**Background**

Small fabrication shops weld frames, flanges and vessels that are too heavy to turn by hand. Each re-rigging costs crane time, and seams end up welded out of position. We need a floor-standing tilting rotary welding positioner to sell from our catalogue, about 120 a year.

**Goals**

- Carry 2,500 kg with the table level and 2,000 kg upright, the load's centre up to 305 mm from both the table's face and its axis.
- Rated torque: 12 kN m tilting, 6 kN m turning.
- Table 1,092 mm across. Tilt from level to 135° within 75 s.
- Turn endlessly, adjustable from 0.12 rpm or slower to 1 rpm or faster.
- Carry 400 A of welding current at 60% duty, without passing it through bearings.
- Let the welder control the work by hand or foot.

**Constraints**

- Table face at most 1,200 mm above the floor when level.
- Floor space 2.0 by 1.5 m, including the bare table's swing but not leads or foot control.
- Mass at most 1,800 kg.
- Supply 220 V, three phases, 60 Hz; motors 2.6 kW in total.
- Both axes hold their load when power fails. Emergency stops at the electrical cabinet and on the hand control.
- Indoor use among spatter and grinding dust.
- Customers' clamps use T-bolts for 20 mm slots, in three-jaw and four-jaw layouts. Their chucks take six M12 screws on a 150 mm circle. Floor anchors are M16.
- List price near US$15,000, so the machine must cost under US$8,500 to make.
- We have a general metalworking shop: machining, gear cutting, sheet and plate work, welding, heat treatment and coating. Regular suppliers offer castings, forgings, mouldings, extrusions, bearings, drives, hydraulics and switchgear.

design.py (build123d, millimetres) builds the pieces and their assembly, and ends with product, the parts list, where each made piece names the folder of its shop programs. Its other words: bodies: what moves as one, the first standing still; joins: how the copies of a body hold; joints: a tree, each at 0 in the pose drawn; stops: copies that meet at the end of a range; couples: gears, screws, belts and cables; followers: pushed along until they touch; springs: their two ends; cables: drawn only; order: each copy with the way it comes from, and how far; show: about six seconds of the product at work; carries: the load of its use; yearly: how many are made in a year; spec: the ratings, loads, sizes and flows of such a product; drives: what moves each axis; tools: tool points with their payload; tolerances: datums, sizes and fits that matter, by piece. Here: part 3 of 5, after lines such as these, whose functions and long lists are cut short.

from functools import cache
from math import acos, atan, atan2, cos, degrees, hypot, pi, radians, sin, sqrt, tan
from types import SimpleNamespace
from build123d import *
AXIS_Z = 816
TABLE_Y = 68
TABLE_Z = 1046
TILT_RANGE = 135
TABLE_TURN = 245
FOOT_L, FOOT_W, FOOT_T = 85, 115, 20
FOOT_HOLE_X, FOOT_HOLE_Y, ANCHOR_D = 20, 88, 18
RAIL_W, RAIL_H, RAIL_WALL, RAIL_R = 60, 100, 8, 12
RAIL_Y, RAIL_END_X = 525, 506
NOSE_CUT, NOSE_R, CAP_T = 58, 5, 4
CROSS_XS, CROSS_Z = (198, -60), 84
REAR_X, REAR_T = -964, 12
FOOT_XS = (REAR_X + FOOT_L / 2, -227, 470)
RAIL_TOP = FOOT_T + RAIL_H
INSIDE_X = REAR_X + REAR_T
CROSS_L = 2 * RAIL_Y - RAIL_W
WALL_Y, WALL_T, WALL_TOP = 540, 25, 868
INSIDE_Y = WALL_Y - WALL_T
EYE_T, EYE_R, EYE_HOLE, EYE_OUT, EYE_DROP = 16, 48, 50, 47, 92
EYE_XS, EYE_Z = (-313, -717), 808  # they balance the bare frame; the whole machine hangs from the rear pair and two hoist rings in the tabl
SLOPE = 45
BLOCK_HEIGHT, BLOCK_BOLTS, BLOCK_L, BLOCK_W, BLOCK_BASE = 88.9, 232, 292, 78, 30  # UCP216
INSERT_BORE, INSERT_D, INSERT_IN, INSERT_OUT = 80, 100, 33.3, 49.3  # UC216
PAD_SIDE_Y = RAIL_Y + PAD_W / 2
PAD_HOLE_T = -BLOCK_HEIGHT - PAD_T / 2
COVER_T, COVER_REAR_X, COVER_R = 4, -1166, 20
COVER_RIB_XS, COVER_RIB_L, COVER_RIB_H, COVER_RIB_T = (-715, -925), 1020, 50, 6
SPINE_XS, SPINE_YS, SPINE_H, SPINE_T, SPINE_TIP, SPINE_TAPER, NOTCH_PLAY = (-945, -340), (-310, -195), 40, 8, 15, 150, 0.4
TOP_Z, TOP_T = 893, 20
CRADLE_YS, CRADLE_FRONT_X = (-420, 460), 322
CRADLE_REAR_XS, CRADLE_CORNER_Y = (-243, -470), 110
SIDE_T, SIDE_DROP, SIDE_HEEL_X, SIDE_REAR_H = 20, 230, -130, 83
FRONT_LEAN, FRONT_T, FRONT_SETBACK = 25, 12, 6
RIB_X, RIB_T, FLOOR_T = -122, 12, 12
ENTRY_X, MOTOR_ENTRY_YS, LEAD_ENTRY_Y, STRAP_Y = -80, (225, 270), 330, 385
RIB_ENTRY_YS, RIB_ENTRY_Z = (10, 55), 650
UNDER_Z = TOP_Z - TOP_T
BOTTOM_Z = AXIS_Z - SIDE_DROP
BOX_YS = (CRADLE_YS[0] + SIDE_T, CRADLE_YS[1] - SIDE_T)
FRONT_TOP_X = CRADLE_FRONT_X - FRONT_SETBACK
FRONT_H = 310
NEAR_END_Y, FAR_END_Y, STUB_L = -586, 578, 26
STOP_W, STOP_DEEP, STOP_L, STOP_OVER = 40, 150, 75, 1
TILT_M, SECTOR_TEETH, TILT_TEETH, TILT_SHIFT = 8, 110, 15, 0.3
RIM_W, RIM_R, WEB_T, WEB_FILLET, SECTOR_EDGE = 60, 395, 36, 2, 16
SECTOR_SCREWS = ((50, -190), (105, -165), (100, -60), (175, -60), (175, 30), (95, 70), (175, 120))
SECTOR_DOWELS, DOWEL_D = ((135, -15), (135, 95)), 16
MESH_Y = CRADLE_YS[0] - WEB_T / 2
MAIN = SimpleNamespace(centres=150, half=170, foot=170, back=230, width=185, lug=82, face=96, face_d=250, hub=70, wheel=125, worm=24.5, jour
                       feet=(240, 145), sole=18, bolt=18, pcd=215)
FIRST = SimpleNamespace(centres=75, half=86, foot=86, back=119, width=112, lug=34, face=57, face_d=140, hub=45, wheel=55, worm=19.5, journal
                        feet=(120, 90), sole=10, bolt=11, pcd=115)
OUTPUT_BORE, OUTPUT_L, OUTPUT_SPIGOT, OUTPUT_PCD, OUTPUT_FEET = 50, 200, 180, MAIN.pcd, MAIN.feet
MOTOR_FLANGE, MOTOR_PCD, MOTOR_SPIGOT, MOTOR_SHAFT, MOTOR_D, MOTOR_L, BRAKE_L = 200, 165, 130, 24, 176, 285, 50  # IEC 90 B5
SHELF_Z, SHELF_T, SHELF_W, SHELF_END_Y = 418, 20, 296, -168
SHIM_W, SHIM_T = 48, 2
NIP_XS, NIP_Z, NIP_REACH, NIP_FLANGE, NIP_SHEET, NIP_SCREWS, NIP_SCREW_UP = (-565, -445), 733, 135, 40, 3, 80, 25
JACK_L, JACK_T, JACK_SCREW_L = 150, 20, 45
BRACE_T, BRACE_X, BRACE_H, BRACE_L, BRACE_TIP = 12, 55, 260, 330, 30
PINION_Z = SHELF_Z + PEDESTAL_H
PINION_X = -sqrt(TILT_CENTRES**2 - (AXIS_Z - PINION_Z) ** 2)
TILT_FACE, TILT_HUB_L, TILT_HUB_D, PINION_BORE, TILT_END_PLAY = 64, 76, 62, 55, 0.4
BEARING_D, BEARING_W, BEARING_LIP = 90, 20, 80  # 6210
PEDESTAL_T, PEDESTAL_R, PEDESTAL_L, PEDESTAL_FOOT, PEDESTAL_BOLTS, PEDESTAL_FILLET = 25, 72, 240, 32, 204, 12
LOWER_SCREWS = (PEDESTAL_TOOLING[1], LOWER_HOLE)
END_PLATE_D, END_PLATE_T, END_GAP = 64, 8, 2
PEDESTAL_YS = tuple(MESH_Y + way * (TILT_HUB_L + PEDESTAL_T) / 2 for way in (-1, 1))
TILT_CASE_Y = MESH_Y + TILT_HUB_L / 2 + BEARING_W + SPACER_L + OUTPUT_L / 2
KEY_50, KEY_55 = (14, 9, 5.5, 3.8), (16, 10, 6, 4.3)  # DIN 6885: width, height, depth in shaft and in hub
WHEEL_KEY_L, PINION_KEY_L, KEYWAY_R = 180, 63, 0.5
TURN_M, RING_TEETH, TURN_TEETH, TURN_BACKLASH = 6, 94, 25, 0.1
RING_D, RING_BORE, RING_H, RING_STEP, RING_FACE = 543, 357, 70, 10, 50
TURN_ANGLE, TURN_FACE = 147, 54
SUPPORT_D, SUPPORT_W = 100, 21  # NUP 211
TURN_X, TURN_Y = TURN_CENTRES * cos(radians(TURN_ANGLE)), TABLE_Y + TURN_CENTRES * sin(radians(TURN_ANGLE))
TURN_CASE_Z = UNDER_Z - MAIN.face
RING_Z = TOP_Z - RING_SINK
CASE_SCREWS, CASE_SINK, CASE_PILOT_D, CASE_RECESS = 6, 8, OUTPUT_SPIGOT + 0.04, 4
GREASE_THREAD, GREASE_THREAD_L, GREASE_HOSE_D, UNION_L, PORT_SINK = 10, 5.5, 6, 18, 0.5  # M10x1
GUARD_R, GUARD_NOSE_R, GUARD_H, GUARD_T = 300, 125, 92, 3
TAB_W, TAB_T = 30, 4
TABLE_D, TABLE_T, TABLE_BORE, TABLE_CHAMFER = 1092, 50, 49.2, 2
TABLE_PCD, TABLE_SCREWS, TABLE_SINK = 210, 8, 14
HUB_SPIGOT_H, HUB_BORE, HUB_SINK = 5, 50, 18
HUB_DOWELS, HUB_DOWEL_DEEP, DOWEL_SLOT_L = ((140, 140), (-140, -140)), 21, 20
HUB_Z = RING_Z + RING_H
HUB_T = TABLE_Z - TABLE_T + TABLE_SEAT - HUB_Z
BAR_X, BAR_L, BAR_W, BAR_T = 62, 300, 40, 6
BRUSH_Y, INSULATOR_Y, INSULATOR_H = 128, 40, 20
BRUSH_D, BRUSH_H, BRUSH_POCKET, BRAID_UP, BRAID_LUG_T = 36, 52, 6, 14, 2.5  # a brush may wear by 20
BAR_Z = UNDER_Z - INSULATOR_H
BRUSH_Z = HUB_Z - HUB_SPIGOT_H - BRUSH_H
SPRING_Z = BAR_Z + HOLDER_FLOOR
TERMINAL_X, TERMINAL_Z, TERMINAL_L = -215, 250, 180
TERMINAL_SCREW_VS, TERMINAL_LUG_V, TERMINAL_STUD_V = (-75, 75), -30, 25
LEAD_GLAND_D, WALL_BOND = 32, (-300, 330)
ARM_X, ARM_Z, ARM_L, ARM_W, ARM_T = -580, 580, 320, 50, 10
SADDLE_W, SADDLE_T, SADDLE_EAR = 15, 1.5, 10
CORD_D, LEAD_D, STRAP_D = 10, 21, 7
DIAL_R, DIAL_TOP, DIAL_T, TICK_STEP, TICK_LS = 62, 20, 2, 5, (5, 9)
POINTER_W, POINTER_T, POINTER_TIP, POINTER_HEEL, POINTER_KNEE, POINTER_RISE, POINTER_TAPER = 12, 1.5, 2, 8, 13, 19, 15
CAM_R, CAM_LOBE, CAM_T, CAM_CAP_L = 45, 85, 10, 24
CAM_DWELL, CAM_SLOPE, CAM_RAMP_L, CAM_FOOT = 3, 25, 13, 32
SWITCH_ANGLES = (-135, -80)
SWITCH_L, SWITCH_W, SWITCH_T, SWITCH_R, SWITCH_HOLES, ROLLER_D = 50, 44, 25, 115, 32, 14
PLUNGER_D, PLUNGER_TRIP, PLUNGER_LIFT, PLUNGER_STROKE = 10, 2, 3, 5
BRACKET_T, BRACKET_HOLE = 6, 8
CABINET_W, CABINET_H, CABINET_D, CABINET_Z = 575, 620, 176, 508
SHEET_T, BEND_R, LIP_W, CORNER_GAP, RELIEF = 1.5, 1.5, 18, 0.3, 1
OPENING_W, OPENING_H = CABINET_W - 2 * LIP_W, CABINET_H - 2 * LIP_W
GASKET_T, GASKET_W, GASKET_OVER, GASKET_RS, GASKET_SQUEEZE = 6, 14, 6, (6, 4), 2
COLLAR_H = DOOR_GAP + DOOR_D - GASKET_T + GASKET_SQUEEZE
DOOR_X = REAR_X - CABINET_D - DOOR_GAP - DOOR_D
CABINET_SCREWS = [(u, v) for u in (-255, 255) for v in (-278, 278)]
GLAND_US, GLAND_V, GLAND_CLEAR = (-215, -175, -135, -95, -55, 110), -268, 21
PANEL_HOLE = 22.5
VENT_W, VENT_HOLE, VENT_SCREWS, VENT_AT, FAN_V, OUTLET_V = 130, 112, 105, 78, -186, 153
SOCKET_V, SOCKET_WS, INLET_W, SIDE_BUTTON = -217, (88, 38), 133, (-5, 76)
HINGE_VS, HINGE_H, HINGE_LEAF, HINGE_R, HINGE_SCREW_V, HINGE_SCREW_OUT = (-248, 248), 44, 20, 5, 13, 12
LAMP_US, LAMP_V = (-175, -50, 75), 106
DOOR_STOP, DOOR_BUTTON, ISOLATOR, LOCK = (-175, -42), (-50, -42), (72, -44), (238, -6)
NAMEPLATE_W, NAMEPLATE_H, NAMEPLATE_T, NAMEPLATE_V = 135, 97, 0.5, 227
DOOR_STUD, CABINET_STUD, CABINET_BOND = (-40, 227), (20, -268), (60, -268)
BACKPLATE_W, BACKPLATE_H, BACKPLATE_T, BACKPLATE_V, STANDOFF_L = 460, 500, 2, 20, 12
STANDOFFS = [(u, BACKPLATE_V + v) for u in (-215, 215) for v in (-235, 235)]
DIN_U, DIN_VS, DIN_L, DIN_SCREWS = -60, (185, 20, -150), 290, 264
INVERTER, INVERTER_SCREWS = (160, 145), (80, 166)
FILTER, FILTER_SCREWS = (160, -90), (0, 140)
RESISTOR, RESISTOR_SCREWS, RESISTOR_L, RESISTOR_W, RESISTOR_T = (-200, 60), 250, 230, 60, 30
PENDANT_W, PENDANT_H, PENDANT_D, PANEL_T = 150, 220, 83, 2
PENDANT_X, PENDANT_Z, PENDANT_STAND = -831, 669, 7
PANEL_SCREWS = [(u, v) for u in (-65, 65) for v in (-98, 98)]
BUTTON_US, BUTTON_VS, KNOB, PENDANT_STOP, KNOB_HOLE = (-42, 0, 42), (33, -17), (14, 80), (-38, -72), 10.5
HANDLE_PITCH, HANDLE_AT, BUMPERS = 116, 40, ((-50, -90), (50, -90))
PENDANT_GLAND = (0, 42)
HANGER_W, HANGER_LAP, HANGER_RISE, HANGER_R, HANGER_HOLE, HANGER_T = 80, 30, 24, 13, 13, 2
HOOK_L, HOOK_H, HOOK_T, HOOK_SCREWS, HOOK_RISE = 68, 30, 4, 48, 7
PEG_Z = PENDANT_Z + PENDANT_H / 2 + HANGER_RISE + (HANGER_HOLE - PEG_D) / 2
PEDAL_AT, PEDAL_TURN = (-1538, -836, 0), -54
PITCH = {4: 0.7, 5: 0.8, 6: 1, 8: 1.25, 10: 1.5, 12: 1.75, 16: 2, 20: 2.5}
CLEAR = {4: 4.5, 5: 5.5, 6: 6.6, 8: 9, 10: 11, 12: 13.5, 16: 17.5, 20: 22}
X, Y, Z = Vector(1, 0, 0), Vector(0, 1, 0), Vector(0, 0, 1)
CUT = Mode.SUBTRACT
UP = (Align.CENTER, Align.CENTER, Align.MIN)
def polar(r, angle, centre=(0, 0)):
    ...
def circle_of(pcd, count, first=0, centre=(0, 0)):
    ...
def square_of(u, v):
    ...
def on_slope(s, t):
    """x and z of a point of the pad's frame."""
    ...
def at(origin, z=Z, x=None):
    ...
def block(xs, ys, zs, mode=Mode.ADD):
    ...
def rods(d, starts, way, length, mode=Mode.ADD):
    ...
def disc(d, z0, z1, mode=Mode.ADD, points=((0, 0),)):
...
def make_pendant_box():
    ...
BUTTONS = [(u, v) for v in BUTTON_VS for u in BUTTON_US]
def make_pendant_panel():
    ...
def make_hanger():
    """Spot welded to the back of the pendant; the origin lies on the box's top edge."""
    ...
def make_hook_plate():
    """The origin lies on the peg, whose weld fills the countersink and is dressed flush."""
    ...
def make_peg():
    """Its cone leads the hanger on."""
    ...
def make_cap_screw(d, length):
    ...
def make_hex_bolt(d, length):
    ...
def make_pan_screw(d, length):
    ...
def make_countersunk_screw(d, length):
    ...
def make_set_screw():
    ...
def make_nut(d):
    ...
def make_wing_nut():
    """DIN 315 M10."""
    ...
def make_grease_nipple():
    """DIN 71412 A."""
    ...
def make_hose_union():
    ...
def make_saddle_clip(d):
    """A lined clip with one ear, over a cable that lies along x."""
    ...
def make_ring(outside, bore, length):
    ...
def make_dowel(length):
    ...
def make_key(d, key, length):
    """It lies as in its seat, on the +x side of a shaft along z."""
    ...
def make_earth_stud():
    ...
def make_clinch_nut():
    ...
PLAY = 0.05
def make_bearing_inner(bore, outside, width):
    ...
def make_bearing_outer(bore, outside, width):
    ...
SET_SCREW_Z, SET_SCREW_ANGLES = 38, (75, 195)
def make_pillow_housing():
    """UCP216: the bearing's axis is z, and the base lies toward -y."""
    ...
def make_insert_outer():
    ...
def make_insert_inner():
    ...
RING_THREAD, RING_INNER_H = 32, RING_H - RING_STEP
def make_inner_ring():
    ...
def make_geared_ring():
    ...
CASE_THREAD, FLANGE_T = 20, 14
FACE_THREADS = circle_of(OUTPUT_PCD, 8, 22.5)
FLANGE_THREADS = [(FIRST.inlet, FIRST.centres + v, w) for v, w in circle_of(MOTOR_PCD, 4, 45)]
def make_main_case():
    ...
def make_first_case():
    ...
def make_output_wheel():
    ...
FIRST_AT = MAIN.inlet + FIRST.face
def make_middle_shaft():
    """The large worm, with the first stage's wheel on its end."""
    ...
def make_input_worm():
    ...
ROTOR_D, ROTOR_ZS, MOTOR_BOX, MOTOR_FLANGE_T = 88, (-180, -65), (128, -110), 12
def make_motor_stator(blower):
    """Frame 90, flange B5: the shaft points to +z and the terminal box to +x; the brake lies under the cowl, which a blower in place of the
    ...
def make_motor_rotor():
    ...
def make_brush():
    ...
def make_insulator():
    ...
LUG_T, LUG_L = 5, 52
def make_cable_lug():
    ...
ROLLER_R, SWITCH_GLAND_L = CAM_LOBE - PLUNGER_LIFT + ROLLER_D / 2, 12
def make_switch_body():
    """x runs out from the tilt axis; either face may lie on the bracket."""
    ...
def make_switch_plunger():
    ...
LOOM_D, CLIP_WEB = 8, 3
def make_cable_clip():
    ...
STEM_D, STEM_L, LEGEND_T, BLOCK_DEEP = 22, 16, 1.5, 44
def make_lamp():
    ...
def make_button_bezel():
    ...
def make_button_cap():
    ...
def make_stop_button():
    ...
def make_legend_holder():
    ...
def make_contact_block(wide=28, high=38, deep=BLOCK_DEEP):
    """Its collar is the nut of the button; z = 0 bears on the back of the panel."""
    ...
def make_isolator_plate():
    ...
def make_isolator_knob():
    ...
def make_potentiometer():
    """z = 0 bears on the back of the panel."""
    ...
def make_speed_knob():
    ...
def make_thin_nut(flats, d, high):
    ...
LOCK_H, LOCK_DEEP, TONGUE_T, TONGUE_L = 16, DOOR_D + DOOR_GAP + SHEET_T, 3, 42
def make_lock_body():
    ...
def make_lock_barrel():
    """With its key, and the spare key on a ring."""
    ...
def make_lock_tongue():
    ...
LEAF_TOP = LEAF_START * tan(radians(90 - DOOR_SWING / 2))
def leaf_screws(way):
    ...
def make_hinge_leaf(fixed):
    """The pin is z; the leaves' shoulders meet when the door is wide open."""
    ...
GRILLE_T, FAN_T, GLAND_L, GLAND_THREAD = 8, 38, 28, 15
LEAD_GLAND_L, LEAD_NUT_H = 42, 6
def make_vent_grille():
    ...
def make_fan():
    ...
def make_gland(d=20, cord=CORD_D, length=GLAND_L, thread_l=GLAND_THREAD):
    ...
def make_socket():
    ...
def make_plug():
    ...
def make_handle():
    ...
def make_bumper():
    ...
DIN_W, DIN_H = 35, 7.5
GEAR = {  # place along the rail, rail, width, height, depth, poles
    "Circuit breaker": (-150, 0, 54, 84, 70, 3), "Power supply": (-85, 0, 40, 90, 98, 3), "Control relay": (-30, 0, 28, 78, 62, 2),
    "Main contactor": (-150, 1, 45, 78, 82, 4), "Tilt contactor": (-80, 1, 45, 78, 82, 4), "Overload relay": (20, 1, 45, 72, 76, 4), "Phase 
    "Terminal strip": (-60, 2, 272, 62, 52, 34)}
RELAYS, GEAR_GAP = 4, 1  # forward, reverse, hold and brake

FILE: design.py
@cache
def make_din_rail():
    half = [(0, 0), (13.5, 0), (13.5, DIN_H - 1), (DIN_W / 2, DIN_H - 1), (DIN_W / 2, DIN_H), (12.5, DIN_H), (12.5, 1), (0, 1)]
    with BuildPart() as rail:
        extrude(outline(half[1:-1] + [(-v, w) for v, w in reversed(half[1:-1])], plane=Plane.YZ), DIN_L / 2, both=True)
        holes(CLEAR[4], square_of(DIN_SCREWS, 0), 0, 1)
    return rail.part


@cache
def make_gear(name):
    """A unit that clips on the top-hat rail, whose face is z = 0; its terminals lie on the shoulders."""
    _, _, wide, high, deep, poles = GEAR[name]
    across = (-wide / 2, wide / 2)
    with BuildPart() as unit:
        block(across, (-high / 2, high / 2), (-4, 0.7 * deep))
        block(across, (-high / 4, high / 4), (0, deep))
        block(across, (-DIN_W / 2 - PLAY, DIN_W / 2 + PLAY), (-1 - PLAY, 0), CUT)
        block(across, (0.6 - DIN_W / 2, DIN_W / 2 - 0.6), (-4, 0), CUT)
        holes(5, [((k + 0.5) * wide / poles - wide / 2, v * high * 3 / 8) for k in range(poles) for v in (-1, 1)], 0.7 * deep - 4, 0.7 * deep)
    return unit.part


def make_inverter():
    with BuildPart() as inverter:
        block((-50, 50), (-90, 90), (0, 3))
        block((-50, 50), (-74, 74), (0, 118))
        for k in range(-4, 5):
            block((10 * k - 3, 10 * k + 3), (-74, 74), (3, 34), CUT)
        block((-28, 28), (0, 64), (118, 122))
        holes(CLEAR[4], square_of(*INVERTER_SCREWS), 0, 3)
    return inverter.part


def make_braking_resistor():
    with BuildPart() as resistor:
        extrude(rounded(RESISTOR_W, RESISTOR_SCREWS + 15, 3), 2)
        Box(RESISTOR_W, RESISTOR_L, RESISTOR_T, align=UP)
        with Locations((0, 0, RESISTOR_T)), GridLocations(8, 0, 6, 1):
            Box(3, RESISTOR_L, 4, mode=CUT)
        holes(CLEAR[5], square_of(0, RESISTOR_SCREWS), 0, 2)
    return resistor.part


def make_mains_filter():
    with BuildPart() as unit:
        block((-32, 32), (-78, 78), (0, 3))
        block((-32, 32), (-60, 60), (0, 56))
        holes(CLEAR[4], square_of(*FILTER_SCREWS), 0, 3)
    return unit.part


# ---------------------------------------------------------------- foot switch: x runs from its cable to its mouth

PEDAL_L, PEDAL_W, PEDAL_H, HOOD_W, HOOD_STEP, HOOD_T = 204, 176, 40, 224, 108, 3
HOOD_ROOF = ((0, 64), (100, 136), (206, 156))
HOOD_WELLS = ((10, 63), (HOOD_STEP - 8, 127))


def make_pedal_base():
    with BuildPart() as base:
        extrude(rounded(PEDAL_L, PEDAL_W, 6, [(PEDAL_L / 2, 0)]), PEDAL_H)
        block((HOOD_STEP, PEDAL_L), (-PEDAL_W / 2, PEDAL_W / 2), (8, PEDAL_H), CUT)
        extrude(outline([(HOOD_STEP, 8), (PEDAL_L - 4, 8), (PEDAL_L - 14, 34), (HOOD_STEP, 58)], plane=Plane.XZ), 3, both=True)
        rods(22, [(0, 0, PEDAL_H / 2)], -X, 16)
        holes(6, [(PEDAL_L - 8, v * (PEDAL_W / 2 - 9)) for v in (-1, 1)], 0, 8)
    return base.part


@cache
def make_pedal_treadle():
    with BuildPart() as treadle:
        extrude(outline([(HOOD_STEP, 22), (PEDAL_L - 14, 30), (PEDAL_L - 14, 44), (HOOD_STEP, 39)], plane=Plane.XZ), 34, both=True)
        for k in range(7):
            with Locations((HOOD_STEP + 14 + 10 * k, 0, 36)), GridLocations(0, 10, 1, 6):  # a row of studs
                Box(6, 6, 5.5 + 0.6 * k, align=UP)
    return treadle.part


def hood_vault(start, width, radius, inset):
    """What lies under the hood's curved roof, from the start to the mouth."""
    with BuildPart() as vault:
        with BuildSketch(Plane.XZ):
            with BuildLine():
                roof = ThreePointArc(*((x, z - inset) for x, z in HOOD_ROOF))
                Polyline(roof @ 1, (HOOD_ROOF[-1][0], 0), (0, 0), roof @ 0)
            make_face()
            split(bisect_by=Plane.YZ.offset(start + inset))
        extrude(amount=width / 2 - inset, both=True)
        fillet(vault.edges().filter_by(GeomType.CIRCLE), radius - inset)
    return vault.part


def make_pedal_hood():
    with BuildPart() as hood:
        for inset, mode in ((0, Mode.ADD), (HOOD_T, CUT)):
            add([hood_vault(0, PEDAL_W, 8, inset), hood_vault(HOOD_STEP, HOOD_W, 16, inset)], mode=mode)
        mouth = HOOD_ROOF[-1][0]
        extrude(outline([(0, 0), (mouth, 0), (mouth, 34), (mouth - 40, 1), (HOOD_STEP, 4), (0, 4)], plane=Plane.XZ), HOOD_W, both=True, mode=CUT)
        block((0, mouth), (-PEDAL_W / 2, PEDAL_W / 2), (0, PEDAL_H), CUT)
        for u, floor in HOOD_WELLS:  # screws in their wells
            wells = [(u, v * (PEDAL_W / 2 - 10)) for v in (-1, 1)]
            with BuildPart(mode=Mode.PRIVATE) as posts:
                disc(11, PEDAL_H, HOOD_ROOF[-1][1], points=wells)
                add(hood_vault(0, PEDAL_W, 8, 1), mode=Mode.INTERSECT)
            add(posts.part)
            holes(8, wells, floor, HOOD_ROOF[-1][1])
            disc(7, floor, floor + 3, points=wells)
    return hood.part


# ---------------------------------------------------------------- where things stand

FLIP = Rot(180, 0, 0)


def facing_near(x, y, z, angle=0):
    """x forward and y up, turned by the angle; z points to the pendant side."""
    return at((x, y, z), -Y, (cos(radians(angle)), 0, sin(radians(angle))))


def spread(base, points, z=0, turn=Location()):
    return [base * Pos(*p, z) * turn for p in points]


def point(base, *p):
    return [round(v, 3) for v in (base * Pos(*p)).position]


def heading(base, direction=Z):
    return [round(v, 5) for v in (base * Pos(direction)).position - base.position]


def tilted(p, angle):
    """A point of the cradle, given about the tilt axis, when the cradle has tipped by the angle."""
    return polar(hypot(*p), degrees(atan2(p[1], p[0])) - angle, (0, AXIS_Z))


def stop_place(start, end, along, angle):
    """A stop block against an edge of the cradle's far side, as that lies at the angle."""
    a, b = tilted(start, angle), tilted(end, angle)
    edge = degrees(atan2(b[1] - a[1], b[0] - a[0]))
    x, z = polar(STOP_DEEP / 2, edge - 90, polar(-along, edge, b))
    return facing_near(x, INSIDE_Y, z, edge)


ORIGIN = Location()
FEET = [at((x, side * (RAIL_Y - RAIL_W / 2), FOOT_T * (side < 0)), Z * side, X) for side in (-1, 1) for x in FOOT_XS]
LEVELLERS = [(x - FOOT_HOLE_X, side * (RAIL_Y - RAIL_W / 2 + FOOT_HOLE_Y)) for side in (-1, 1) for x in FOOT_XS]
LEVELLER_L = 45
PADS = {side: at((on_slope(0, -BLOCK_HEIGHT)[0], side * RAIL_Y, on_slope(0, -BLOCK_HEIGHT)[1]), (1, 0, 1), (1, 0, -1)) for side in (-1, 1)}
PILLOWS = {side: at((0, side * RAIL_Y, AXIS_Z), Y * side, (-side, 0, side)) for side in (-1, 1)}
FAR_SIDE = side_points(CRADLE_REAR_XS[1])
STOPS = [stop_place(FAR_SIDE[3], FAR_SIDE[4], 320, -STOP_OVER), stop_place(FAR_SIDE[0], FAR_SIDE[1], STOP_W / 2 + 2, TILT_RANGE + STOP_OVER)]

TILT_PHASE = in_mesh(degrees(atan2(PINION_Z - AXIS_Z, PINION_X)), -90, SECTOR_TEETH, TILT_TEETH)
TILT_SHAFT_AT = facing_near(PINION_X, MESH_Y, PINION_Z, TILT_PHASE)
PEDESTALS = [at((PINION_X, MESH_Y + side * (TILT_SEAT + PEDESTAL_T), PINION_Z), Y * -side, X * side) for side in (-1, 1)]
JACK_BAR_AT = Pos(PINION_X + (JACK_T - SHELF_W) / 2, MESH_Y, SHELF_Z)
UNDER_SHELF = Pos(PINION_X, 0, SHELF_Z - SHELF_T)
JACKS = [at((PINION_X, y, SHELF_Z + PEDESTAL_FOOT / 2), -X, Y) for y in PEDESTAL_YS]
HALF_TURNS = [Rot(0, 0, 0), Rot(0, 0, 180)]
TILT_CASE = at((PINION_X, TILT_CASE_Y, PINION_Z), -Y, -X)
TILT_FIRST = TILT_CASE * at((FIRST_AT, MAIN.centres, 0), X, -Z)
TURN_SHAFT_AT = Pos(TURN_X, TURN_Y, TURN_CASE_Z + OUTPUT_L / 2) * Rot(0, 0, in_mesh(TURN_ANGLE, TABLE_TURN, RING_TEETH, TURN_TEETH))
TURN_CASE = at((TURN_X, TURN_Y, TURN_CASE_Z), -Z, -Y)
TURN_FIRST = TURN_CASE * at((FIRST_AT, MAIN.centres, 0), X, Z)
ALONG_WORM = at((0, 0, 0), X, Y)
TILT_MIDDLE, TURN_MIDDLE = (case * Pos(0, MAIN.centres) * ALONG_WORM for case in (TILT_CASE, TURN_CASE))
TILT_WORM, TURN_WORM = (first * Pos(0, FIRST.centres) * ALONG_WORM for first in (TILT_FIRST, TURN_FIRST))
TILT_MOTOR = TILT_WORM * Pos(0, 0, FIRST.inlet) * FLIP
TURN_MOTOR = TURN_WORM * Pos(0, 0, FIRST.inlet) * FLIP
TILT_STATOR, TURN_STATOR = TILT_MOTOR * Rot(0, 0, 90), TURN_MOTOR * Rot(0, 0, 90)

SECTOR_AT = facing_near(0, MESH_Y, AXIS_Z, -90)
TRUNNIONS = {side: at((0, y, AXIS_Z), Y * side, X) for side, y in zip((-1, 1), CRADLE_YS)}
FRONT_UP = Vector(sin(radians(FRONT_LEAN)), 0, cos(radians(FRONT_LEAN)))
FRONT_AT = at(Vector(FRONT_TOP_X, BOX_YS[1], UNDER_Z) - FRONT_UP * (FRONT_H + FRONT_T * tan(radians(FRONT_LEAN))), (-FRONT_UP.Z, 0, FRONT_UP.X), -Y)
TURNING = Pos(0, TABLE_Y, 0) * Rot(0, 0, TABLE_TURN)
GUARD_AT = Pos(0, TABLE_Y, TOP_Z) * Rot(0, 0, TURN_ANGLE)
NIPPLE_AT = FRONT_AT * Pos(*NIPPLE_HOLE) * FLIP
UNIONS = [at((RING_BORE / 2 + PORT_SINK, TABLE_Y, RING_Z + RING_H / 2), -X, Y), FRONT_AT * Pos(*NIPPLE_HOLE, FRONT_T)]

ARM_AT = Pos(ARM_X, INSIDE_Y, ARM_Z - ARM_T)
BAR_AT = Pos(BAR_X, TABLE_Y, BAR_Z) * FLIP
TERMINAL_AT = facing_near(TERMINAL_X, INSIDE_Y - INSULATOR_H, TERMINAL_Z)
LUGS = [BAR_AT * Pos(0, 0, BAR_T) * Rot(0, 0, 180), TERMINAL_AT * Pos(0, TERMINAL_LUG_V, BAR_T) * Rot(0, 0, 180)]
LUG_BOLT_L = 25
WORK_STUD = TERMINAL_AT * Pos(0, TERMINAL_STUD_V)
FLOOR_GLANDS = [Pos(ENTRY_X, y, BOTTOM_Z) * FLIP for y in MOTOR_ENTRY_YS]
RIB_GLANDS = [at((RIB_X, y, RIB_ENTRY_Z), -X, Y) for y in RIB_ENTRY_YS]
LEAD_GLAND = Pos(ENTRY_X, LEAD_ENTRY_Y, BOTTOM_Z) * FLIP
STRAP_ENDS = [facing_near(WALL_BOND[0], INSIDE_Y, WALL_BOND[1]), Pos(ENTRY_X, STRAP_Y, BOTTOM_Z) * FLIP]
INSULATOR_TOPS = spread(BAR_AT, [(0, v) for v in INSULATOR_VS]) + spread(TERMINAL_AT, [(0, v) for v in TERMINAL_SCREW_VS])
BRUSHES = [at((BAR_X, TABLE_Y + v, 0), Z, Y * -v) for v in BRUSH_VS]
SHAFT_ENDS = [TILT_SHAFT_AT * Pos(0, 0, TILT_SHAFT_END - END_GAP) * FLIP, TURN_SHAFT_AT * Pos(0, 0, -OUTPUT_L) * FLIP]
POINTER_AT = facing_near(on_slope(0, PAD_HOLE_T)[0], -PAD_SIDE_Y, on_slope(0, PAD_HOLE_T)[1], 90 - SLOPE)
BRACKET_AT = facing_near(0, PAD_SIDE_Y + BRACKET_T, AXIS_Z, -SLOPE)
SWITCHES = [facing_near(0, PAD_SIDE_Y + BRACKET_T + SWITCH_T, AXIS_Z, SWITCH_ANGLES[0]), facing_near(0, PAD_SIDE_Y + BRACKET_T, AXIS_Z, SWITCH_ANGLES[1]) * FLIP]
CLIPS = [facing_near(x, INSIDE_Y, z) for x, z in CLIP_THREADS]
# A switch trips while its roller is still on the ramp, so many degrees before the crest
CAM_LEAD = CAM_DWELL + CAM_SLOPE - degrees(acos((CAM_LOBE * cos(radians(CAM_SLOPE)) + ROLLER_D / 2) / (ROLLER_R + PLUNGER_TRIP)))
CAM_ANGLES = (SWITCH_ANGLES[0] - CAM_LEAD, SWITCH_ANGLES[1] + TILT_RANGE + CAM_LEAD)
CAM_CAP_AT = at((0, FAR_END_Y + 2 * CAM_T, AXIS_Z), Y, X)

CABINET = at((REAR_X, 0, CABINET_Z), -X, -Y)
DOOR = at((DOOR_X, 0, CABINET_Z), -X, -Y)
BACKPLATE = CABINET * Pos(0, 0, STANDOFF_L)
RESISTOR_AT = CABINET * Pos(*RESISTOR, -REAR_T) * Rot(0, 180, 0)
MOUNTING = BACKPLATE * Pos(0, 0, BACKPLATE_T)
HINGES = [Pos(REAR_X - HINGE_W, CABINET_W / 2 + HINGE_R, CABINET_Z + v) for v in HINGE_VS]
HINGE_SCREWS = [place * screw for way in (1, -1) for place in HINGES for screw in leaf_screws(way)]
PENDANT = facing_near(PENDANT_X, -WALL_Y - PENDANT_STAND, PENDANT_Z)
PANEL = PENDANT * Pos(0, 0, PENDANT_D + PANEL_T)
HOOK = facing_near(PENDANT_X, -WALL_Y, PEG_Z)
PEDAL = Pos(PEDAL_AT) * Rot(0, 0, PEDAL_TURN)


def on_side(box, width, side, v, w):
    """On the outside of a box's side, y up."""
    return box * at((side * width / 2, v, w), X * side, Z * -side)


def on_rail(name, k=0):
    u, rail, wide = GEAR[name][:3]
    return MOUNTING * Pos(u + k * (wide + GEAR_GAP), DIN_VS[rail], DIN_H)


def raised(places, by):
    return [place * Pos(0, 0, by) for place in places]


VENTS = [on_side(CABINET, CABINET_W, -1, FAN_V, VENT_AT), on_side(CABINET, CABINET_W, 1, OUTLET_V, VENT_AT)]
VENT_HOLES = square_of(VENT_SCREWS, VENT_SCREWS)
SOCKETS = [on_side(CABINET, CABINET_W, 1, SOCKET_V, w) for w in SOCKET_WS]
SHEET_GLANDS = [on_side(CABINET, CABINET_W, 1, SOCKET_V, INLET_W), PENDANT * at((PENDANT_GLAND[0], -PENDANT_H / 2, PENDANT_GLAND[1]), -Y, X)]
WALL_GLANDS = spread(CABINET, [(u, GLAND_V) for u in GLAND_US], -REAR_T, FLIP)
HANDLES = [on_side(PENDANT, PENDANT_W, side, 0, HANDLE_AT) for side in (-1, 1)]
DOOR_LAMPS = spread(DOOR, [(u, LAMP_V) for u in LAMP_US])
GREEN_BUTTONS = [DOOR * Pos(*DOOR_BUTTON), on_side(CABINET, CABINET_W, -1, *SIDE_BUTTON)]
PANEL_SPOTS = spread(PANEL, BUTTONS)  # forward, stop, reverse; tilt down, running lamp, tilt up
PANEL_BUTTONS = [PANEL_SPOTS[k] for k in (0, 1, 2, 3, 5)]
STOP_BUTTONS = [DOOR * Pos(*DOOR_STOP), PANEL * Pos(*PENDANT_STOP)]
LOCK_AT, ISOLATOR_AT, KNOB_AT = DOOR * Pos(*LOCK), DOOR * Pos(*ISOLATOR), PANEL * Pos(*KNOB)
STUDS = [CABINET * Pos(*CABINET_STUD), DOOR * Pos(*DOOR_STUD) * FLIP]
BONDS = [CABINET * Pos(*CABINET_BOND, SHEET_T), *STRAP_ENDS]
PANEL_NUT_H, GLAND_NUT_H, EARTH_LUG_T, TOOTHED_T, WASHER_T = 5, 5, 1, 0.7, 1.6
WASHER = {6: (12, 6.4, WASHER_T), 10: (20, 10.5, 2), 12: (24, 13, 2.5), 16: (30, 17, 3)}  # ISO 7089

if __name__ == "__main__":
    assembly = Compound(children=[
        *[place * make_foot() for place in FEET],  # Foot
        *[Pos(INSIDE_X, side * RAIL_Y, FOOT_T + RAIL_H / 2) * make_rail() for side in (-1, 1)],  # Rail
        *[at((RAIL_END_X, side * RAIL_Y, RAIL_TOP - NOSE_CUT), (1, 0, 1), (1, 0, -1)) * make_rail_cap() for side in (-1, 1)],  # Rail cap
        *[at((x, -CROSS_L / 2, CROSS_Z), Z, Y) * make_cross_member() for x in CROSS_XS],  # Cross member
        CABINET * Pos(0, 0, -REAR_T) * make_rear_wall(),  # Rear wall-1
        facing_near(0, -INSIDE_Y, 0) * make_near_wall(),  # Near wall-1
        facing_near(0, WALL_Y, 0) * make_far_wall(),  # Far wall-1
        PADS[-1] * make_near_pad(),  # Near pad-1
        PADS[1] * make_far_pad(),  # Far pad-1
        *[at((x + EYE_T * (side < 0), side * WALL_Y, EYE_Z), X * side, Y * side) * make_lifting_eye() for side in (-1, 1) for x in EYE_XS],  # Lifting eye
        Pos(PINION_X, 0, SHELF_Z - SHELF_T) * make_shelf(),  # Shelf-1
        *[at((PINION_X + way * BRACE_X - BRACE_T / 2, -INSIDE_Y, SHELF_Z - SHELF_T), X, Y) * make_shelf_brace() for way in (-1, 1)],  # Shelf brace
        JACK_BAR_AT * make_jack_bar(),  # Jack bar-1
        *[place * make_stop_block() for place in STOPS],  # Stop block
        ARM_AT * make_cable_arm(),  # Cable arm-1
        *[Pos(ARM_X, y, ARM_Z) * make_saddle_clip(CORD_D) for y in MOTOR_ENTRY_YS],  # Cord clip
        Pos(ARM_X, LEAD_ENTRY_Y, ARM_Z) * make_saddle_clip(LEAD_D),  # Lead clip-1
        Pos(ARM_X, STRAP_Y, ARM_Z) * make_saddle_clip(STRAP_D),  # Strap clip-1
        *[place * make_cap_screw(6, 12) for place in spread(ARM_AT, ARM_HOLES, ARM_T + SADDLE_T)],  # Arm screw
        *[place * make_nut(16) for place in spread(ORIGIN, LEVELLERS, FOOT_T)],  # Levelling nut
        *[place * make_hex_bolt(16, LEVELLER_L) for place in spread(ORIGIN, LEVELLERS, LEVELLER_L)],  # Levelling screw
        Pos(0, 0, WALL_TOP) * make_tread_cover(),  # Tread cover-1
        *[at((x - COVER_RIB_T / 2, 0, WALL_TOP), X, Y) * make_cover_rib() for x in COVER_RIB_XS],  # Cover rib
        *[facing_near(0, y + SPINE_T / 2, WALL_TOP) * make_cover_spine() for y in SPINE_YS],  # Cover spine
        *[place * make_countersunk_screw(5, 12) for place in spread(ORIGIN, COVER_SCREWS, WALL_TOP + COVER_T)],  # Cover screw

        TILT_SHAFT_AT * make_tilt_shaft(),  # Tilt shaft-1
        *[shaft * turn * make_key(PINION_BORE, KEY_55, PINION_KEY_L) for shaft in (TILT_SHAFT_AT, TURN_SHAFT_AT * Pos(0, 0, TURN_KEY_Z)) for turn in HALF_TURNS],  # Pinion key
        TILT_SHAFT_AT * make_tilt_pinion(),  # Tilt pinion-1
        *[place * make_pedestal() for place in PEDESTALS],  # Pedestal
        *[place * make_bearing_inner(OUTPUT_BORE, BEARING_D, BEARING_W) for place in raised(PEDESTALS, PEDESTAL_T - BEARING_W)],  # Bearing inner ring
        *[place * make_bearing_outer(OUTPUT_BORE, BEARING_D, BEARING_W) for place in raised(PEDESTALS, PEDESTAL_T - BEARING_W)],  # Bearing outer ring
        *[place * make_cap_screw(12, 70) for place in spread(UNDER_SHELF, PEDESTAL_HOLES, SHELF_T + PEDESTAL_FOOT)],  # Pedestal screw
        *[place * make_ring(*WASHER[12]) for place in spread(UNDER_SHELF, PEDESTAL_HOLES, 0, FLIP)],  # Pedestal washer
        *[place * make_nut(12) for place in spread(UNDER_SHELF, PEDESTAL_HOLES, -WASHER[12][2], FLIP)],  # Pedestal nut
        PEDESTALS[1] * Pos(0, 0, PEDESTAL_T) * make_lower_guard(),  # Lower guard-1
        *[place * make_cap_screw(8, 40) for place in spread(PEDESTALS[1], LOWER_SCREWS, 0, FLIP)],  # Lower guard screw
        at((NIP_X, -INSIDE_Y, NIP_Z), Z, Y) * make_nip_guard(),  # Nip guard-1
        *[at((x, NIP_SHEET - INSIDE_Y, z), Y) * make_cap_screw(6, 12) for x, z in NIP_THREADS],  # Nip guard screw
        *[place * make_hex_bolt(12, JACK_SCREW_L) for place in raised(JACKS, PEDESTAL_L / 2 + JACK_SCREW_L)],  # Jack screw
        *[place * make_nut(12) for place in raised(JACKS, SHELF_W / 2)],  # Jack lock nut
        TILT_SHAFT_AT * Pos(0, 0, TILT_WHEEL_Z + OUTPUT_L / 2) * make_shaft_spacer(),  # Shaft spacer-1
        TILT_SHAFT_AT * Pos(0, 0, TILT_WHEEL_Z) * make_key(OUTPUT_BORE, KEY_50, WHEEL_KEY_L),  # Wheel key-1
        TILT_CASE * make_main_case(),  # Tilt main case-1
        TILT_FIRST * make_first_case(),  # Tilt first case-1
        TILT_SHAFT_AT * Pos(0, 0, TILT_WHEEL_Z) * make_output_wheel(),  # Tilt worm wheel-1
        TILT_MIDDLE * make_middle_shaft(),  # Tilt middle shaft-1
        TILT_WORM * make_input_worm(),  # Tilt input worm-1
        TILT_STATOR * make_motor_stator(blower=False),  # Tilt motor stator-1
        TILT_MOTOR * make_motor_rotor(),  # Tilt motor rotor-1
        *[Pos(PINION_X, TILT_CASE_Y, SHELF_Z) * turn * Pos(OUTPUT_FEET[0] / 2, 0) * make_shim() for turn in HALF_TURNS],  # Shim
        *[place * make_ring(*WASHER[16]) for place in spread(UNDER_SHELF, CASE_FEET, 0, FLIP)],  # Case foot washer
        *[place * make_cap_screw(16, 65) for place in spread(UNDER_SHELF, CASE_FEET, -WASHER[16][2], FLIP)],  # Case foot screw
        *[place * make_foot_clamp_plate() for place in spread(UNDER_SHELF, CASE_FEET, SHELF_T + SHIM_T + MAIN.sole)],  # Foot clamp plate
        *[place * make_hex_bolt(10, 25) for motor in (TILT_STATOR, TURN_STATOR) for place in spread(motor, circle_of(MOTOR_PCD, 4, 45), -MOTOR_FLANGE_T, FLIP)],  # Motor bolt

        Pos(0, 0, UNDER_Z) * make_cradle_top(),  # Cradle top-1
        facing_near(0, BOX_YS[0], AXIS_Z) * make_near_side(),  # Near side-1
        facing_near(0, CRADLE_YS[1], AXIS_Z) * make_far_side(),  # Far side-1
        FRONT_AT * make_cradle_front(),  # Cradle front-1
        at((RIB_X, 0, 0), X, Y) * make_cradle_rib(),  # Cradle rib-1
        Pos(0, 0, BOTTOM_Z) * make_cradle_floor(),  # Cradle floor-1
        TRUNNIONS[-1] * make_near_trunnion(),  # Near trunnion-1
        TRUNNIONS[1] * make_far_trunnion(),  # Far trunnion-1
        SECTOR_AT * make_sector(),  # Sector-1
        *[place * make_dowel(50) for place in spread(SECTOR_AT, SECTOR_DOWELS, -WEB_T / 2 - SIDE_T + 1)],  # Sector dowel
        *[place * make_cap_screw(16, 55) for place in spread(SECTOR_AT, SECTOR_SCREWS, WEB_T / 2)],  # Sector screw
        *[place * make_pillow_housing() for place in PILLOWS.values()],  # Pillow block
        *[place * make_insert_outer() for place in PILLOWS.values()],  # Insert outer ring
        *[place * make_insert_inner() for place in PILLOWS.values()],  # Insert inner ring
        *[place * at((*polar(INSERT_BORE / 2 - 0.01 + 10, a), SET_SCREW_Z), polar(1, a)) * make_set_screw() for place in PILLOWS.values() for a in SET_SCREW_ANGLES],  # Insert set screw
        *[place * make_ring(37, 21, 3) for pad in PADS.values() for place in spread(pad, square_of(BLOCK_BOLTS, 0), BLOCK_BASE)],  # Pillow washer
        *[place * make_cap_screw(20, 60) for pad in PADS.values() for place in spread(pad, square_of(BLOCK_BOLTS, 0), BLOCK_BASE + 3)],  # Pillow screw

        TURN_CASE * make_main_case(),  # Rotation main case-1
        TURN_FIRST * make_first_case(),  # Rotation first case-1
        TURN_SHAFT_AT * Pos(0, 0, -OUTPUT_L / 2) * make_output_wheel(),  # Rotation worm wheel-1
        TURN_MIDDLE * make_middle_shaft(),  # Rotation middle shaft-1
        TURN_WORM * make_input_worm(),  # Rotation input worm-1
        TURN_STATOR * make_motor_stator(blower=True),  # Rotation motor stator-1
        TURN_MOTOR * make_motor_rotor(),  # Rotation motor rotor-1
        *[place * make_cap_screw(12, 30) for place in spread(ORIGIN, CASE_HOLES, TOP_Z - CASE_SINK)],  # Case screw
        TURN_SHAFT_AT * make_rotation_shaft(),  # Rotation shaft-1
        TURN_SHAFT_AT * Pos(0, 0, -OUTPUT_L / 2) * make_key(OUTPUT_BORE, KEY_50, WHEEL_KEY_L),  # Wheel key-2
        TURN_SHAFT_AT * make_bearing_inner(PINION_BORE, SUPPORT_D, SUPPORT_W),  # Support inner ring-1
        TURN_SHAFT_AT * make_bearing_outer(PINION_BORE, SUPPORT_D, SUPPORT_W),  # Support outer ring-1
        Location((*TURN_CENTRE, UNDER_Z), BUSH_ANGLE) * make_eccentric_bush(),  # Eccentric bush-1
        TURN_SHAFT_AT * Pos(0, 0, SUPPORT_W) * make_rotation_pinion(),  # Rotation pinion-1
        *[place * make_end_plate() for place in SHAFT_ENDS],  # End plate
        *[place * make_cap_screw(12, 30) for place in raised(SHAFT_ENDS, END_PLATE_T)],  # Shaft screw, thread lock
        Pos(0, TABLE_Y, RING_Z) * make_inner_ring(),  # Slewing inner ring-1
        TURNING * Pos(0, 0, RING_Z) * make_geared_ring(),  # Slewing geared ring-1
        *[place * make_cap_screw(16, 80) for place in spread(ORIGIN, INNER_RING_HOLES, RING_Z + RING_INNER_H)],  # Inner ring screw
        *[place * make_hose_union() for place in UNIONS],  # Hose union
        NIPPLE_AT * make_grease_nipple(),  # Grease nipple-1
        *[GUARD_AT * turn * make_guard() for turn in (ORIGIN, Pos(0, 0, GUARD_H) * FLIP)],  # Guard
        *[GUARD_AT * Pos(0, 0, GUARD_H) * turn * make_guard_lid() for turn in (ORIGIN, Pos(0, 0, GUARD_T) * FLIP)],  # Guard lid
        *[Location((*p, TOP_Z), angle) * make_guard_tab() for p, angle in GUARD_TABS],  # Guard tab
        *[place * make_ring(*WASHER[6]) for place in spread(ORIGIN, GUARD_HOLES, TOP_Z + TAB_T)],  # Guard washer
        *[place * make_cap_screw(6, 16) for place in spread(ORIGIN, GUARD_HOLES, TOP_Z + TAB_T + WASHER_T)],  # Guard screw
        TURNING * Pos(0, 0, HUB_Z) * make_hub(),  # Hub-1
        *[place * make_cap_screw(16, 45) for place in spread(TURNING, HUB_RING_HOLES, HUB_Z + HUB_T - HUB_SINK)],  # Hub screw
        *[place * make_dowel(40) for place in spread(TURNING, HUB_DOWELS, HUB_Z + HUB_T - 20)],  # Table dowel
        TURNING * Pos(0, 0, TABLE_Z - TABLE_T) * make_table(),  # Table-1
        *[place * make_cap_screw(12, 60) for place in spread(TURNING, TABLE_HOLES, TABLE_Z - TABLE_SINK)],  # Table screw

        *[place * make_insulator() for place in raised(INSULATOR_TOPS, -INSULATOR_H)],  # Insulator
        BAR_AT * make_brush_bar(),  # Brush bar-1
        TERMINAL_AT * make_terminal_bar(),  # Terminal bar-1
        *[place * make_cap_screw(6, 16) for place in raised(INSULATOR_TOPS, BAR_T)],  # Bar screw
        *[place * make_brush_holder() for place in raised(BRUSHES, BAR_Z)],  # Brush holder
        *[place * make_brush_spring() for place in raised(BRUSHES, SPRING_Z)],  # Brush spring
        *[place * make_brush() for place in raised(BRUSHES, BRUSH_Z)],  # Brush
        *[place * make_cable_lug() for place in LUGS],  # Cable lug
        *[place * make_hex_bolt(10, LUG_BOLT_L) for place in raised(LUGS, LUG_T)],  # Lug bolt
        *[place * FLIP * make_ring(22, 10.5, BRAID_LUG_T) for place in raised(BRUSHES, BAR_Z - BAR_T)],  # Braid lug
        *[place * FLIP * make_nut(10) for place in raised(BRUSHES, BAR_Z - BAR_T - BRAID_LUG_T) + raised(LUGS, -BAR_T)],  # Bar nut
        WORK_STUD * FLIP * make_hex_bolt(10, 30),  # Work stud-1
        WORK_STUD * Pos(0, 0, BAR_T) * make_ring(*WASHER[10]),  # Work washer-1
        WORK_STUD * Pos(0, 0, BAR_T + WASHER[10][2]) * make_wing_nut(),  # Wing nut-1
        LEAD_GLAND * make_gland(LEAD_GLAND_D, LEAD_D, LEAD_GLAND_L, FLOOR_T + LEAD_NUT_H),  # Lead gland-1
        LEAD_GLAND * Pos(0, 0, -FLOOR_T - LEAD_NUT_H) * make_thin_nut(41, LEAD_GLAND_D, LEAD_NUT_H),  # Lead gland nut-1

        facing_near(0, NEAR_END_Y, AXIS_Z) * make_dial(),  # Dial-1
        facing_near(0, NEAR_END_Y - DIAL_T, AXIS_Z) * make_cap_screw(6, 12),  # Dial screw, thread lock-1
        POINTER_AT * make_pointer(),  # Pointer-1
        POINTER_AT * Pos(0, 0, POINTER_T) * make_pan_screw(5, 10),  # Pointer screw-1
        *[facing_near(0, FAR_END_Y + (k + 1) * CAM_T, AXIS_Z, a) * make_limit_cam() for k, a in enumerate(CAM_ANGLES)],  # Limit cam
        CAM_CAP_AT * make_cam_cap(),  # Cam cap-1
        CAM_CAP_AT * Pos(0, 0, CAM_CAP_L - CAP_SINK) * make_cap_screw(12, 30),  # Cam screw-1
        BRACKET_AT * make_switch_bracket(),  # Switch bracket-1
        *[place * make_ring(12, 6.4, WASHER_T) for place in spread(BRACKET_AT, BRACKET_SCREWS, 0, FLIP)],  # Bracket washer
        *[place * make_cap_screw(6, 16) for place in spread(BRACKET_AT, BRACKET_SCREWS, -WASHER_T, FLIP)],  # Bracket screw
        *[place * make_switch_body() for place in SWITCHES],  # Limit switch
        *[place * Pos(out, 0) * make_switch_plunger() for place, out in zip(SWITCHES, (PLUNGER_TRIP, 0))],  # Switch plunger
        *[place * make_cap_screw(4, 30) for place in spread(BRACKET_AT, SWITCH_SCREWS, -SWITCH_T, FLIP)],  # Switch screw
        *[place * make_cable_clip() for place in CLIPS],  # Cable clip
        *[place * make_pan_screw(5, 10) for place in raised(CLIPS, CLIP_WEB)],  # Clip screw

        CABINET * make_cabinet(),  # Cabinet-1
        *[CABINET * at((0, way * CABINET_H / 2, 0), Y * -way, Z) * make_cabinet_end() for way in (-1, 1)],  # Cabinet end
        *[CABINET * turn * at((OPENING_W / 2, -OPENING_H / 2, CABINET_D - SHEET_T + COLLAR_H / 2), Y, X) * make_door_collar() for turn in HALF_TURNS],  # Door collar
        *[place * make_cap_screw(8, 12) for place in spread(CABINET, CABINET_SCREWS, SHEET_T)],  # Cabinet screw

        *[place * make_ring(STANDOFF_D, 6, STANDOFF_L) for place in spread(CABINET, STANDOFFS)],  # Standoff
        *[place * make_earth_stud() for place in STUDS],  # Earth stud
        *[place * make_ring(12, 6.4, EARTH_LUG_T) for place in raised(STUDS, SHEET_T) + BONDS[:1]],  # Earth lug
        *[place * make_ring(12, 6.4, EARTH_LUG_T) for place in STRAP_ENDS],  # Strap lug
        *[place * make_ring(11, 6.4, TOOTHED_T) for place in raised(raised(STUDS, SHEET_T) + BONDS, EARTH_LUG_T)],  # Toothed lock washer
        *[place * make_cap_screw(6, 12) for place in raised(BONDS, EARTH_LUG_T + TOOTHED_T)],  # Earth screw
        *[place * make_nut(6) for place in raised(STUDS, SHEET_T + EARTH_LUG_T + TOOTHED_T)],  # Earth nut
        *[place * make_gland() for place in SHEET_GLANDS + WALL_GLANDS + FLOOR_GLANDS + RIB_GLANDS],  # Cable gland
        *[place * make_thin_nut(24, 20, GLAND_NUT_H) for place in raised(SHEET_GLANDS, -SHEET_T - GLAND_NUT_H)],  # Gland nut
        *[place * make_socket() for place in SOCKETS],  # Socket
        *[place * make_plug() for place in SOCKETS],  # Plug
        *[place * make_vent_grille() for place in VENTS],  # Vent grille
        VENTS[0] * Pos(0, 0, -SHEET_T - FAN_T) * make_fan(),  # Fan-1
        *[place * make_cap_screw(4, 50) for place in spread(VENTS[0], VENT_HOLES, GRILLE_T / 2)],  # Fan screw
        *[place * make_cap_screw(4, 10) for place in spread(VENTS[1], VENT_HOLES, GRILLE_T / 2)],  # Grille screw
        *[place * make_nut(4) for vent, deep in zip(VENTS, (FAN_T, 0)) for place in spread(vent, VENT_HOLES, -SHEET_T - deep, FLIP)],  # Vent nut
        BACKPLATE * make_backplate(),  # Backplate-1
        *[place * make_clinch_nut() for place in spread(BACKPLATE, DIN_HOLES + UNIT_HOLES, 0, FLIP)],  # Backplate nut
        *[place * make_cap_screw(6, 10) for place in spread(MOUNTING, STANDOFFS)],  # Backplate screw
        *[MOUNTING * Pos(DIN_U, v) * make_din_rail() for v in DIN_VS],  # Top-hat rail
        *[place * make_pan_screw(4, 8) for place in spread(MOUNTING, DIN_HOLES, 1) + spread(MOUNTING, UNIT_HOLES, 3)],  # Mounting screw
        MOUNTING * Pos(*INVERTER) * make_inverter(),  # Inverter-1
        MOUNTING * Pos(*FILTER) * make_mains_filter(),  # Mains filter-1
        RESISTOR_AT * make_braking_resistor(),  # Braking resistor-1
        *[place * make_pan_screw(5, 10) for place in spread(RESISTOR_AT, square_of(0, RESISTOR_SCREWS), 2)],  # Resistor screw
        on_rail("Circuit breaker") * make_gear("Circuit breaker"),  # Circuit breaker-1
        on_rail("Power supply") * make_gear("Power supply"),  # Power supply-1
        *[on_rail("Control relay", k) * make_gear("Control relay") for k in range(RELAYS)],  # Control relay
        on_rail("Main contactor") * make_gear("Main contactor"),  # Main contactor-1
        *[on_rail("Tilt contactor", k) * make_gear("Tilt contactor") for k in range(2)],  # Tilt contactor
        on_rail("Overload relay") * make_gear("Overload relay"),  # Overload relay-1
        on_rail("Phase relay") * make_gear("Phase relay"),  # Phase relay-1
        on_rail("Terminal strip") * make_gear("Terminal strip"),  # Terminal strip-1

        DOOR * Rot(0, 180, 0) * make_door(),  # Door-1
        DOOR * Pos(0, 0, -SHEET_T - GASKET_T) * make_door_gasket(),  # Door gasket-1
        *[place * make_hinge_leaf(True) for place in HINGES],  # Fixed hinge leaf
        *[place * make_hinge_leaf(False) for place in HINGES],  # Door hinge leaf
        *[place * make_countersunk_screw(4, 12) for place in HINGE_SCREWS],  # Hinge screw
        *[place * FLIP * make_clinch_nut() for place in raised(HINGE_SCREWS, -LEAF_TOP - HINGE_R - SHEET_T)],  # Hinge nut
        DOOR * Pos(0, NAMEPLATE_V) * make_nameplate(),  # Nameplate-1
        LOCK_AT * make_lock_body(),  # Lock body-1
        LOCK_AT * make_lock_barrel(),  # Lock barrel-1
        LOCK_AT * make_lock_tongue(),  # Lock tongue-1
        LOCK_AT * Pos(0, 0, -LOCK_DEEP - TONGUE_T) * FLIP * make_pan_screw(4, 8),  # Tongue screw-1
        ISOLATOR_AT * make_isolator_plate(),  # Isolator plate-1
        ISOLATOR_AT * make_isolator_knob(),  # Isolator knob-1
        ISOLATOR_AT * Pos(0, 0, -SHEET_T) * make_contact_block(54, 54, 70),  # Isolator body-1
        *[place * make_legend_holder() for place in DOOR_LAMPS + GREEN_BUTTONS],  # Legend holder
        *[place * make_lamp() for place in [*raised(DOOR_LAMPS[:1], LEGEND_T), PANEL_SPOTS[4]]],  # White lamp
        DOOR_LAMPS[1] * Pos(0, 0, LEGEND_T) * make_lamp(),  # Green lamp-1
        DOOR_LAMPS[2] * Pos(0, 0, LEGEND_T) * make_lamp(),  # Red lamp-1
        *[place * make_thin_nut(26, STEM_D, PANEL_NUT_H) for place in raised([*DOOR_LAMPS, LOCK_AT, *SOCKETS], -SHEET_T - PANEL_NUT_H) + raised([PANEL_SPOTS[4]], -PANEL_T - PANEL_NUT_H)],  # Panel nut
        *[place * make_button_bezel() for place in raised(GREEN_BUTTONS, LEGEND_T) + PANEL_BUTTONS],  # Button bezel
        *[place * make_button_cap() for place in raised(GREEN_BUTTONS, LEGEND_T)],  # Green button
        *[place * make_button_cap() for place in PANEL_BUTTONS[0:3:2]],  # White button
        PANEL_BUTTONS[1] * make_button_cap(),  # Red button-1
        *[place * make_button_cap() for place in PANEL_BUTTONS[3:]],  # Black button
        STOP_BUTTONS[0] * make_ring(60, PANEL_HOLE, LEGEND_T),  # Door stop label-1
        STOP_BUTTONS[1] * make_ring(45, PANEL_HOLE, LEGEND_T),  # Pendant stop label-1
        *[place * make_stop_button() for place in raised(STOP_BUTTONS, LEGEND_T)],  # Emergency stop button
        *[place * make_contact_block() for place in raised([*GREEN_BUTTONS, STOP_BUTTONS[0]], -SHEET_T) + raised([*PANEL_BUTTONS, STOP_BUTTONS[1]], -PANEL_T)],  # Contact block

        HOOK * make_hook_plate(),  # Hook plate-1
        HOOK * Pos(0, 0, HOOK_T) * make_peg(),  # Peg-1
        *[facing_near(x, -WALL_Y - HOOK_T, z) * make_cap_screw(6, 12) for x, z in HOOK_HOLES],  # Hook screw
        PENDANT * make_pendant_box(),  # Pendant box-1
        PENDANT * Pos(0, PENDANT_H / 2, -HANGER_T) * make_hanger(),  # Hanger-1
        *[place * make_bumper() for place in spread(PENDANT, BUMPERS, 0, FLIP)],  # Bumper
        *[place * make_clinch_nut() for place in spread(PENDANT, PANEL_SCREWS, PENDANT_D - SHEET_T, FLIP)],  # Clinch nut
        *[place * make_handle() for place in HANDLES],  # Pendant handle
        *[place * make_cap_screw(6, 10) for handle in HANDLES for place in spread(handle, square_of(0, HANDLE_PITCH), -SHEET_T, FLIP)],  # Handle screw
        PENDANT * Pos(0, 0, PENDANT_D) * make_pendant_panel(),  # Pendant panel-1
        *[place * make_pan_screw(4, 8) for place in spread(PANEL, PANEL_SCREWS)],  # Panel screw
        KNOB_AT * Pos(0, 0, -PANEL_T) * make_potentiometer(),  # Potentiometer-1
        KNOB_AT * make_thin_nut(14, 10, 3),  # Potentiometer nut-1
        KNOB_AT * Pos(0, 0, -PANEL_T) * make_speed_knob(),  # Speed knob-1

        PEDAL * make_pedal_base(),  # Pedal base-1
        *[PEDAL * Pos(0, v) * make_pedal_treadle() for v in (-PEDAL_W / 4, PEDAL_W / 4)],  # Pedal treadle
        PEDAL * make_pedal_hood(),  # Pedal hood-1
    ])


# ---------------------------------------------------------------- pieces

GREY, BLACK, BLUE, GREEN = "#47505a paint", "#17181a paint", "#1040b0 paint", "#3d5f4c paint"
S235, S355, C45, CRMO, DC01, INOX = "mild steel S235", "structural steel S355", "steel C45", "alloy steel 42CrMo4", "steel DC01", "stainless steel 304"


def made(material, finish, *names):
    return {name: {"folder": name.lower().replace(" ", "_"), "material": material, "finish": finish} for name in names}


def standard(finish, **kinds):
    return {name.replace("_", " "): {"bought": kind, "finish": finish} for name, kind in kinds.items()}


def bought(kind, finish, material, grams, *threads):
    return {"bought": kind, "finish": finish, "material": material, "grams": grams, **({"threads": list(threads)} if threads else {})}


def thread(d, start, way, length, male=False, pitch=None):
    return {"male": male, "d": d, "pitch": pitch or PITCH[d], "from": list(start), "to": list(Vector(start) + Vector(way) * length)}


STEM = thread(STEM_D, (0, 0, 0), -Z, STEM_L, True, 1)
COLLAR = thread(STEM_D, (0, 0, 0), -Z, STEM_L, False, 1)
GREASE_STEM = thread(GREASE_THREAD, (0, 0, 0), -Z, GREASE_THREAD_L, True, 1)
SHAFT_SCREW, DIAL_SCREW = "Shaft screw, thread lock", "Dial screw, thread lock"
PILLOW, BALL_BEARING, SUPPORT = "pillow block UCP216", "ball bearing 6210-2RS", "cylindrical roller bearing NUP 211 E, 55 x 100 x 21"
SLEWING = "four-point slewing ring 011.25.450, module 6, 94 teeth, outer ring tapped"
BUTTON, ISOLATOR_KIND, LOCK_KIND = "push button 22 mm", "rotary isolator, 3 poles, 25 A", "cam lock with two keys"
LIMIT, PEDAL_KIND, HINGE_KIND = "roller plunger limit switch 24 V 3 A, IP67", "double foot switch with hood 24 V 3 A", "cabinet hinge 44 x 40"


def drive_units(axis, stages, motor, motor_grams):
    kind = f"combined worm reducer NMRV 075/150, ratio {stages[0] * stages[1]} ({stages[0]} by {stages[1]}), oil filled"
    return {f"{axis} main case": bought(kind, BLUE, "cast iron", 58000, *(thread(12, (*p, -MAIN.face), Z, CASE_THREAD) for p in FACE_THREADS)),
            f"{axis} first case": bought(kind, BLUE, "aluminium A380", 6000, *(thread(10, p, -X, FLANGE_T) for p in FLANGE_THREADS)),
            f"{axis} worm wheel": bought(kind, "bronze", "phosphor bronze", 19000),
            f"{axis} middle shaft": bought(kind, "steel", "case-hardening steel 16MnCr5", 8500),
            f"{axis} input worm": bought(kind, "steel", "case-hardening steel 16MnCr5", 1300),
            f"{axis} motor stator": bought(motor, BLUE, "aluminium A380", motor_grams),
            f"{axis} motor rotor": bought(motor, "steel", "steel C45", 5500)}


PIECES = {
    **made(S235, GREY, "Foot", "Rail cap", "Cross member", "Rear wall", "Near wall", "Far wall", "Near pad", "Far pad", "Lifting eye", "Shelf", "Shelf brace", "Jack bar", "Stop block",
           "Pedestal", "Guard", "Guard lid", "Guard tab", "Nip guard", "Lower guard", "Cable arm", "Switch bracket"),
    **made(S355, GREY, "Rail", "Cradle top", "Near side", "Far side", "Cradle front", "Cradle rib", "Cradle floor"),
    **made(S235, "#8794a6 paint", "Tread cover", "Cover rib", "Cover spine"),
    **made(DC01, GREY, "Cabinet", "Cabinet end", "Door collar", "Door", "Pendant box", "Hanger"),
    **made(DC01, "#44445a paint", "Pendant panel"),
    **made(C45, "blackened steel", "Shaft spacer", "End plate", "Cam cap", "Foot clamp plate"),
    **made(C45, BLACK, "Near trunnion", "Far trunnion", "Sector"),
    **made(CRMO, "steel", "Tilt pinion", "Tilt shaft", "Rotation pinion", "Rotation shaft"),
    **made(S235, "steel", "Hub", "Table"),
    **made(C45, "steel", "Eccentric bush"),
    **made(S235, "blackened steel", "Limit cam"),
    **made(INOX, "stainless steel", "Dial", "Pointer", "Hook plate", "Peg", "Shim"),
    **made("copper", "copper", "Brush bar", "Terminal bar"),
    **made("brass C360", "brass", "Brush holder"),
    **made("spring steel", "steel", "Brush spring"),
    **made("galvanised steel DX51D", "zinc steel", "Backplate"),
    **made("aluminium 5052-H32", "aluminium", "Nameplate"),
    **made("foam", "black rubber", "Door gasket"),
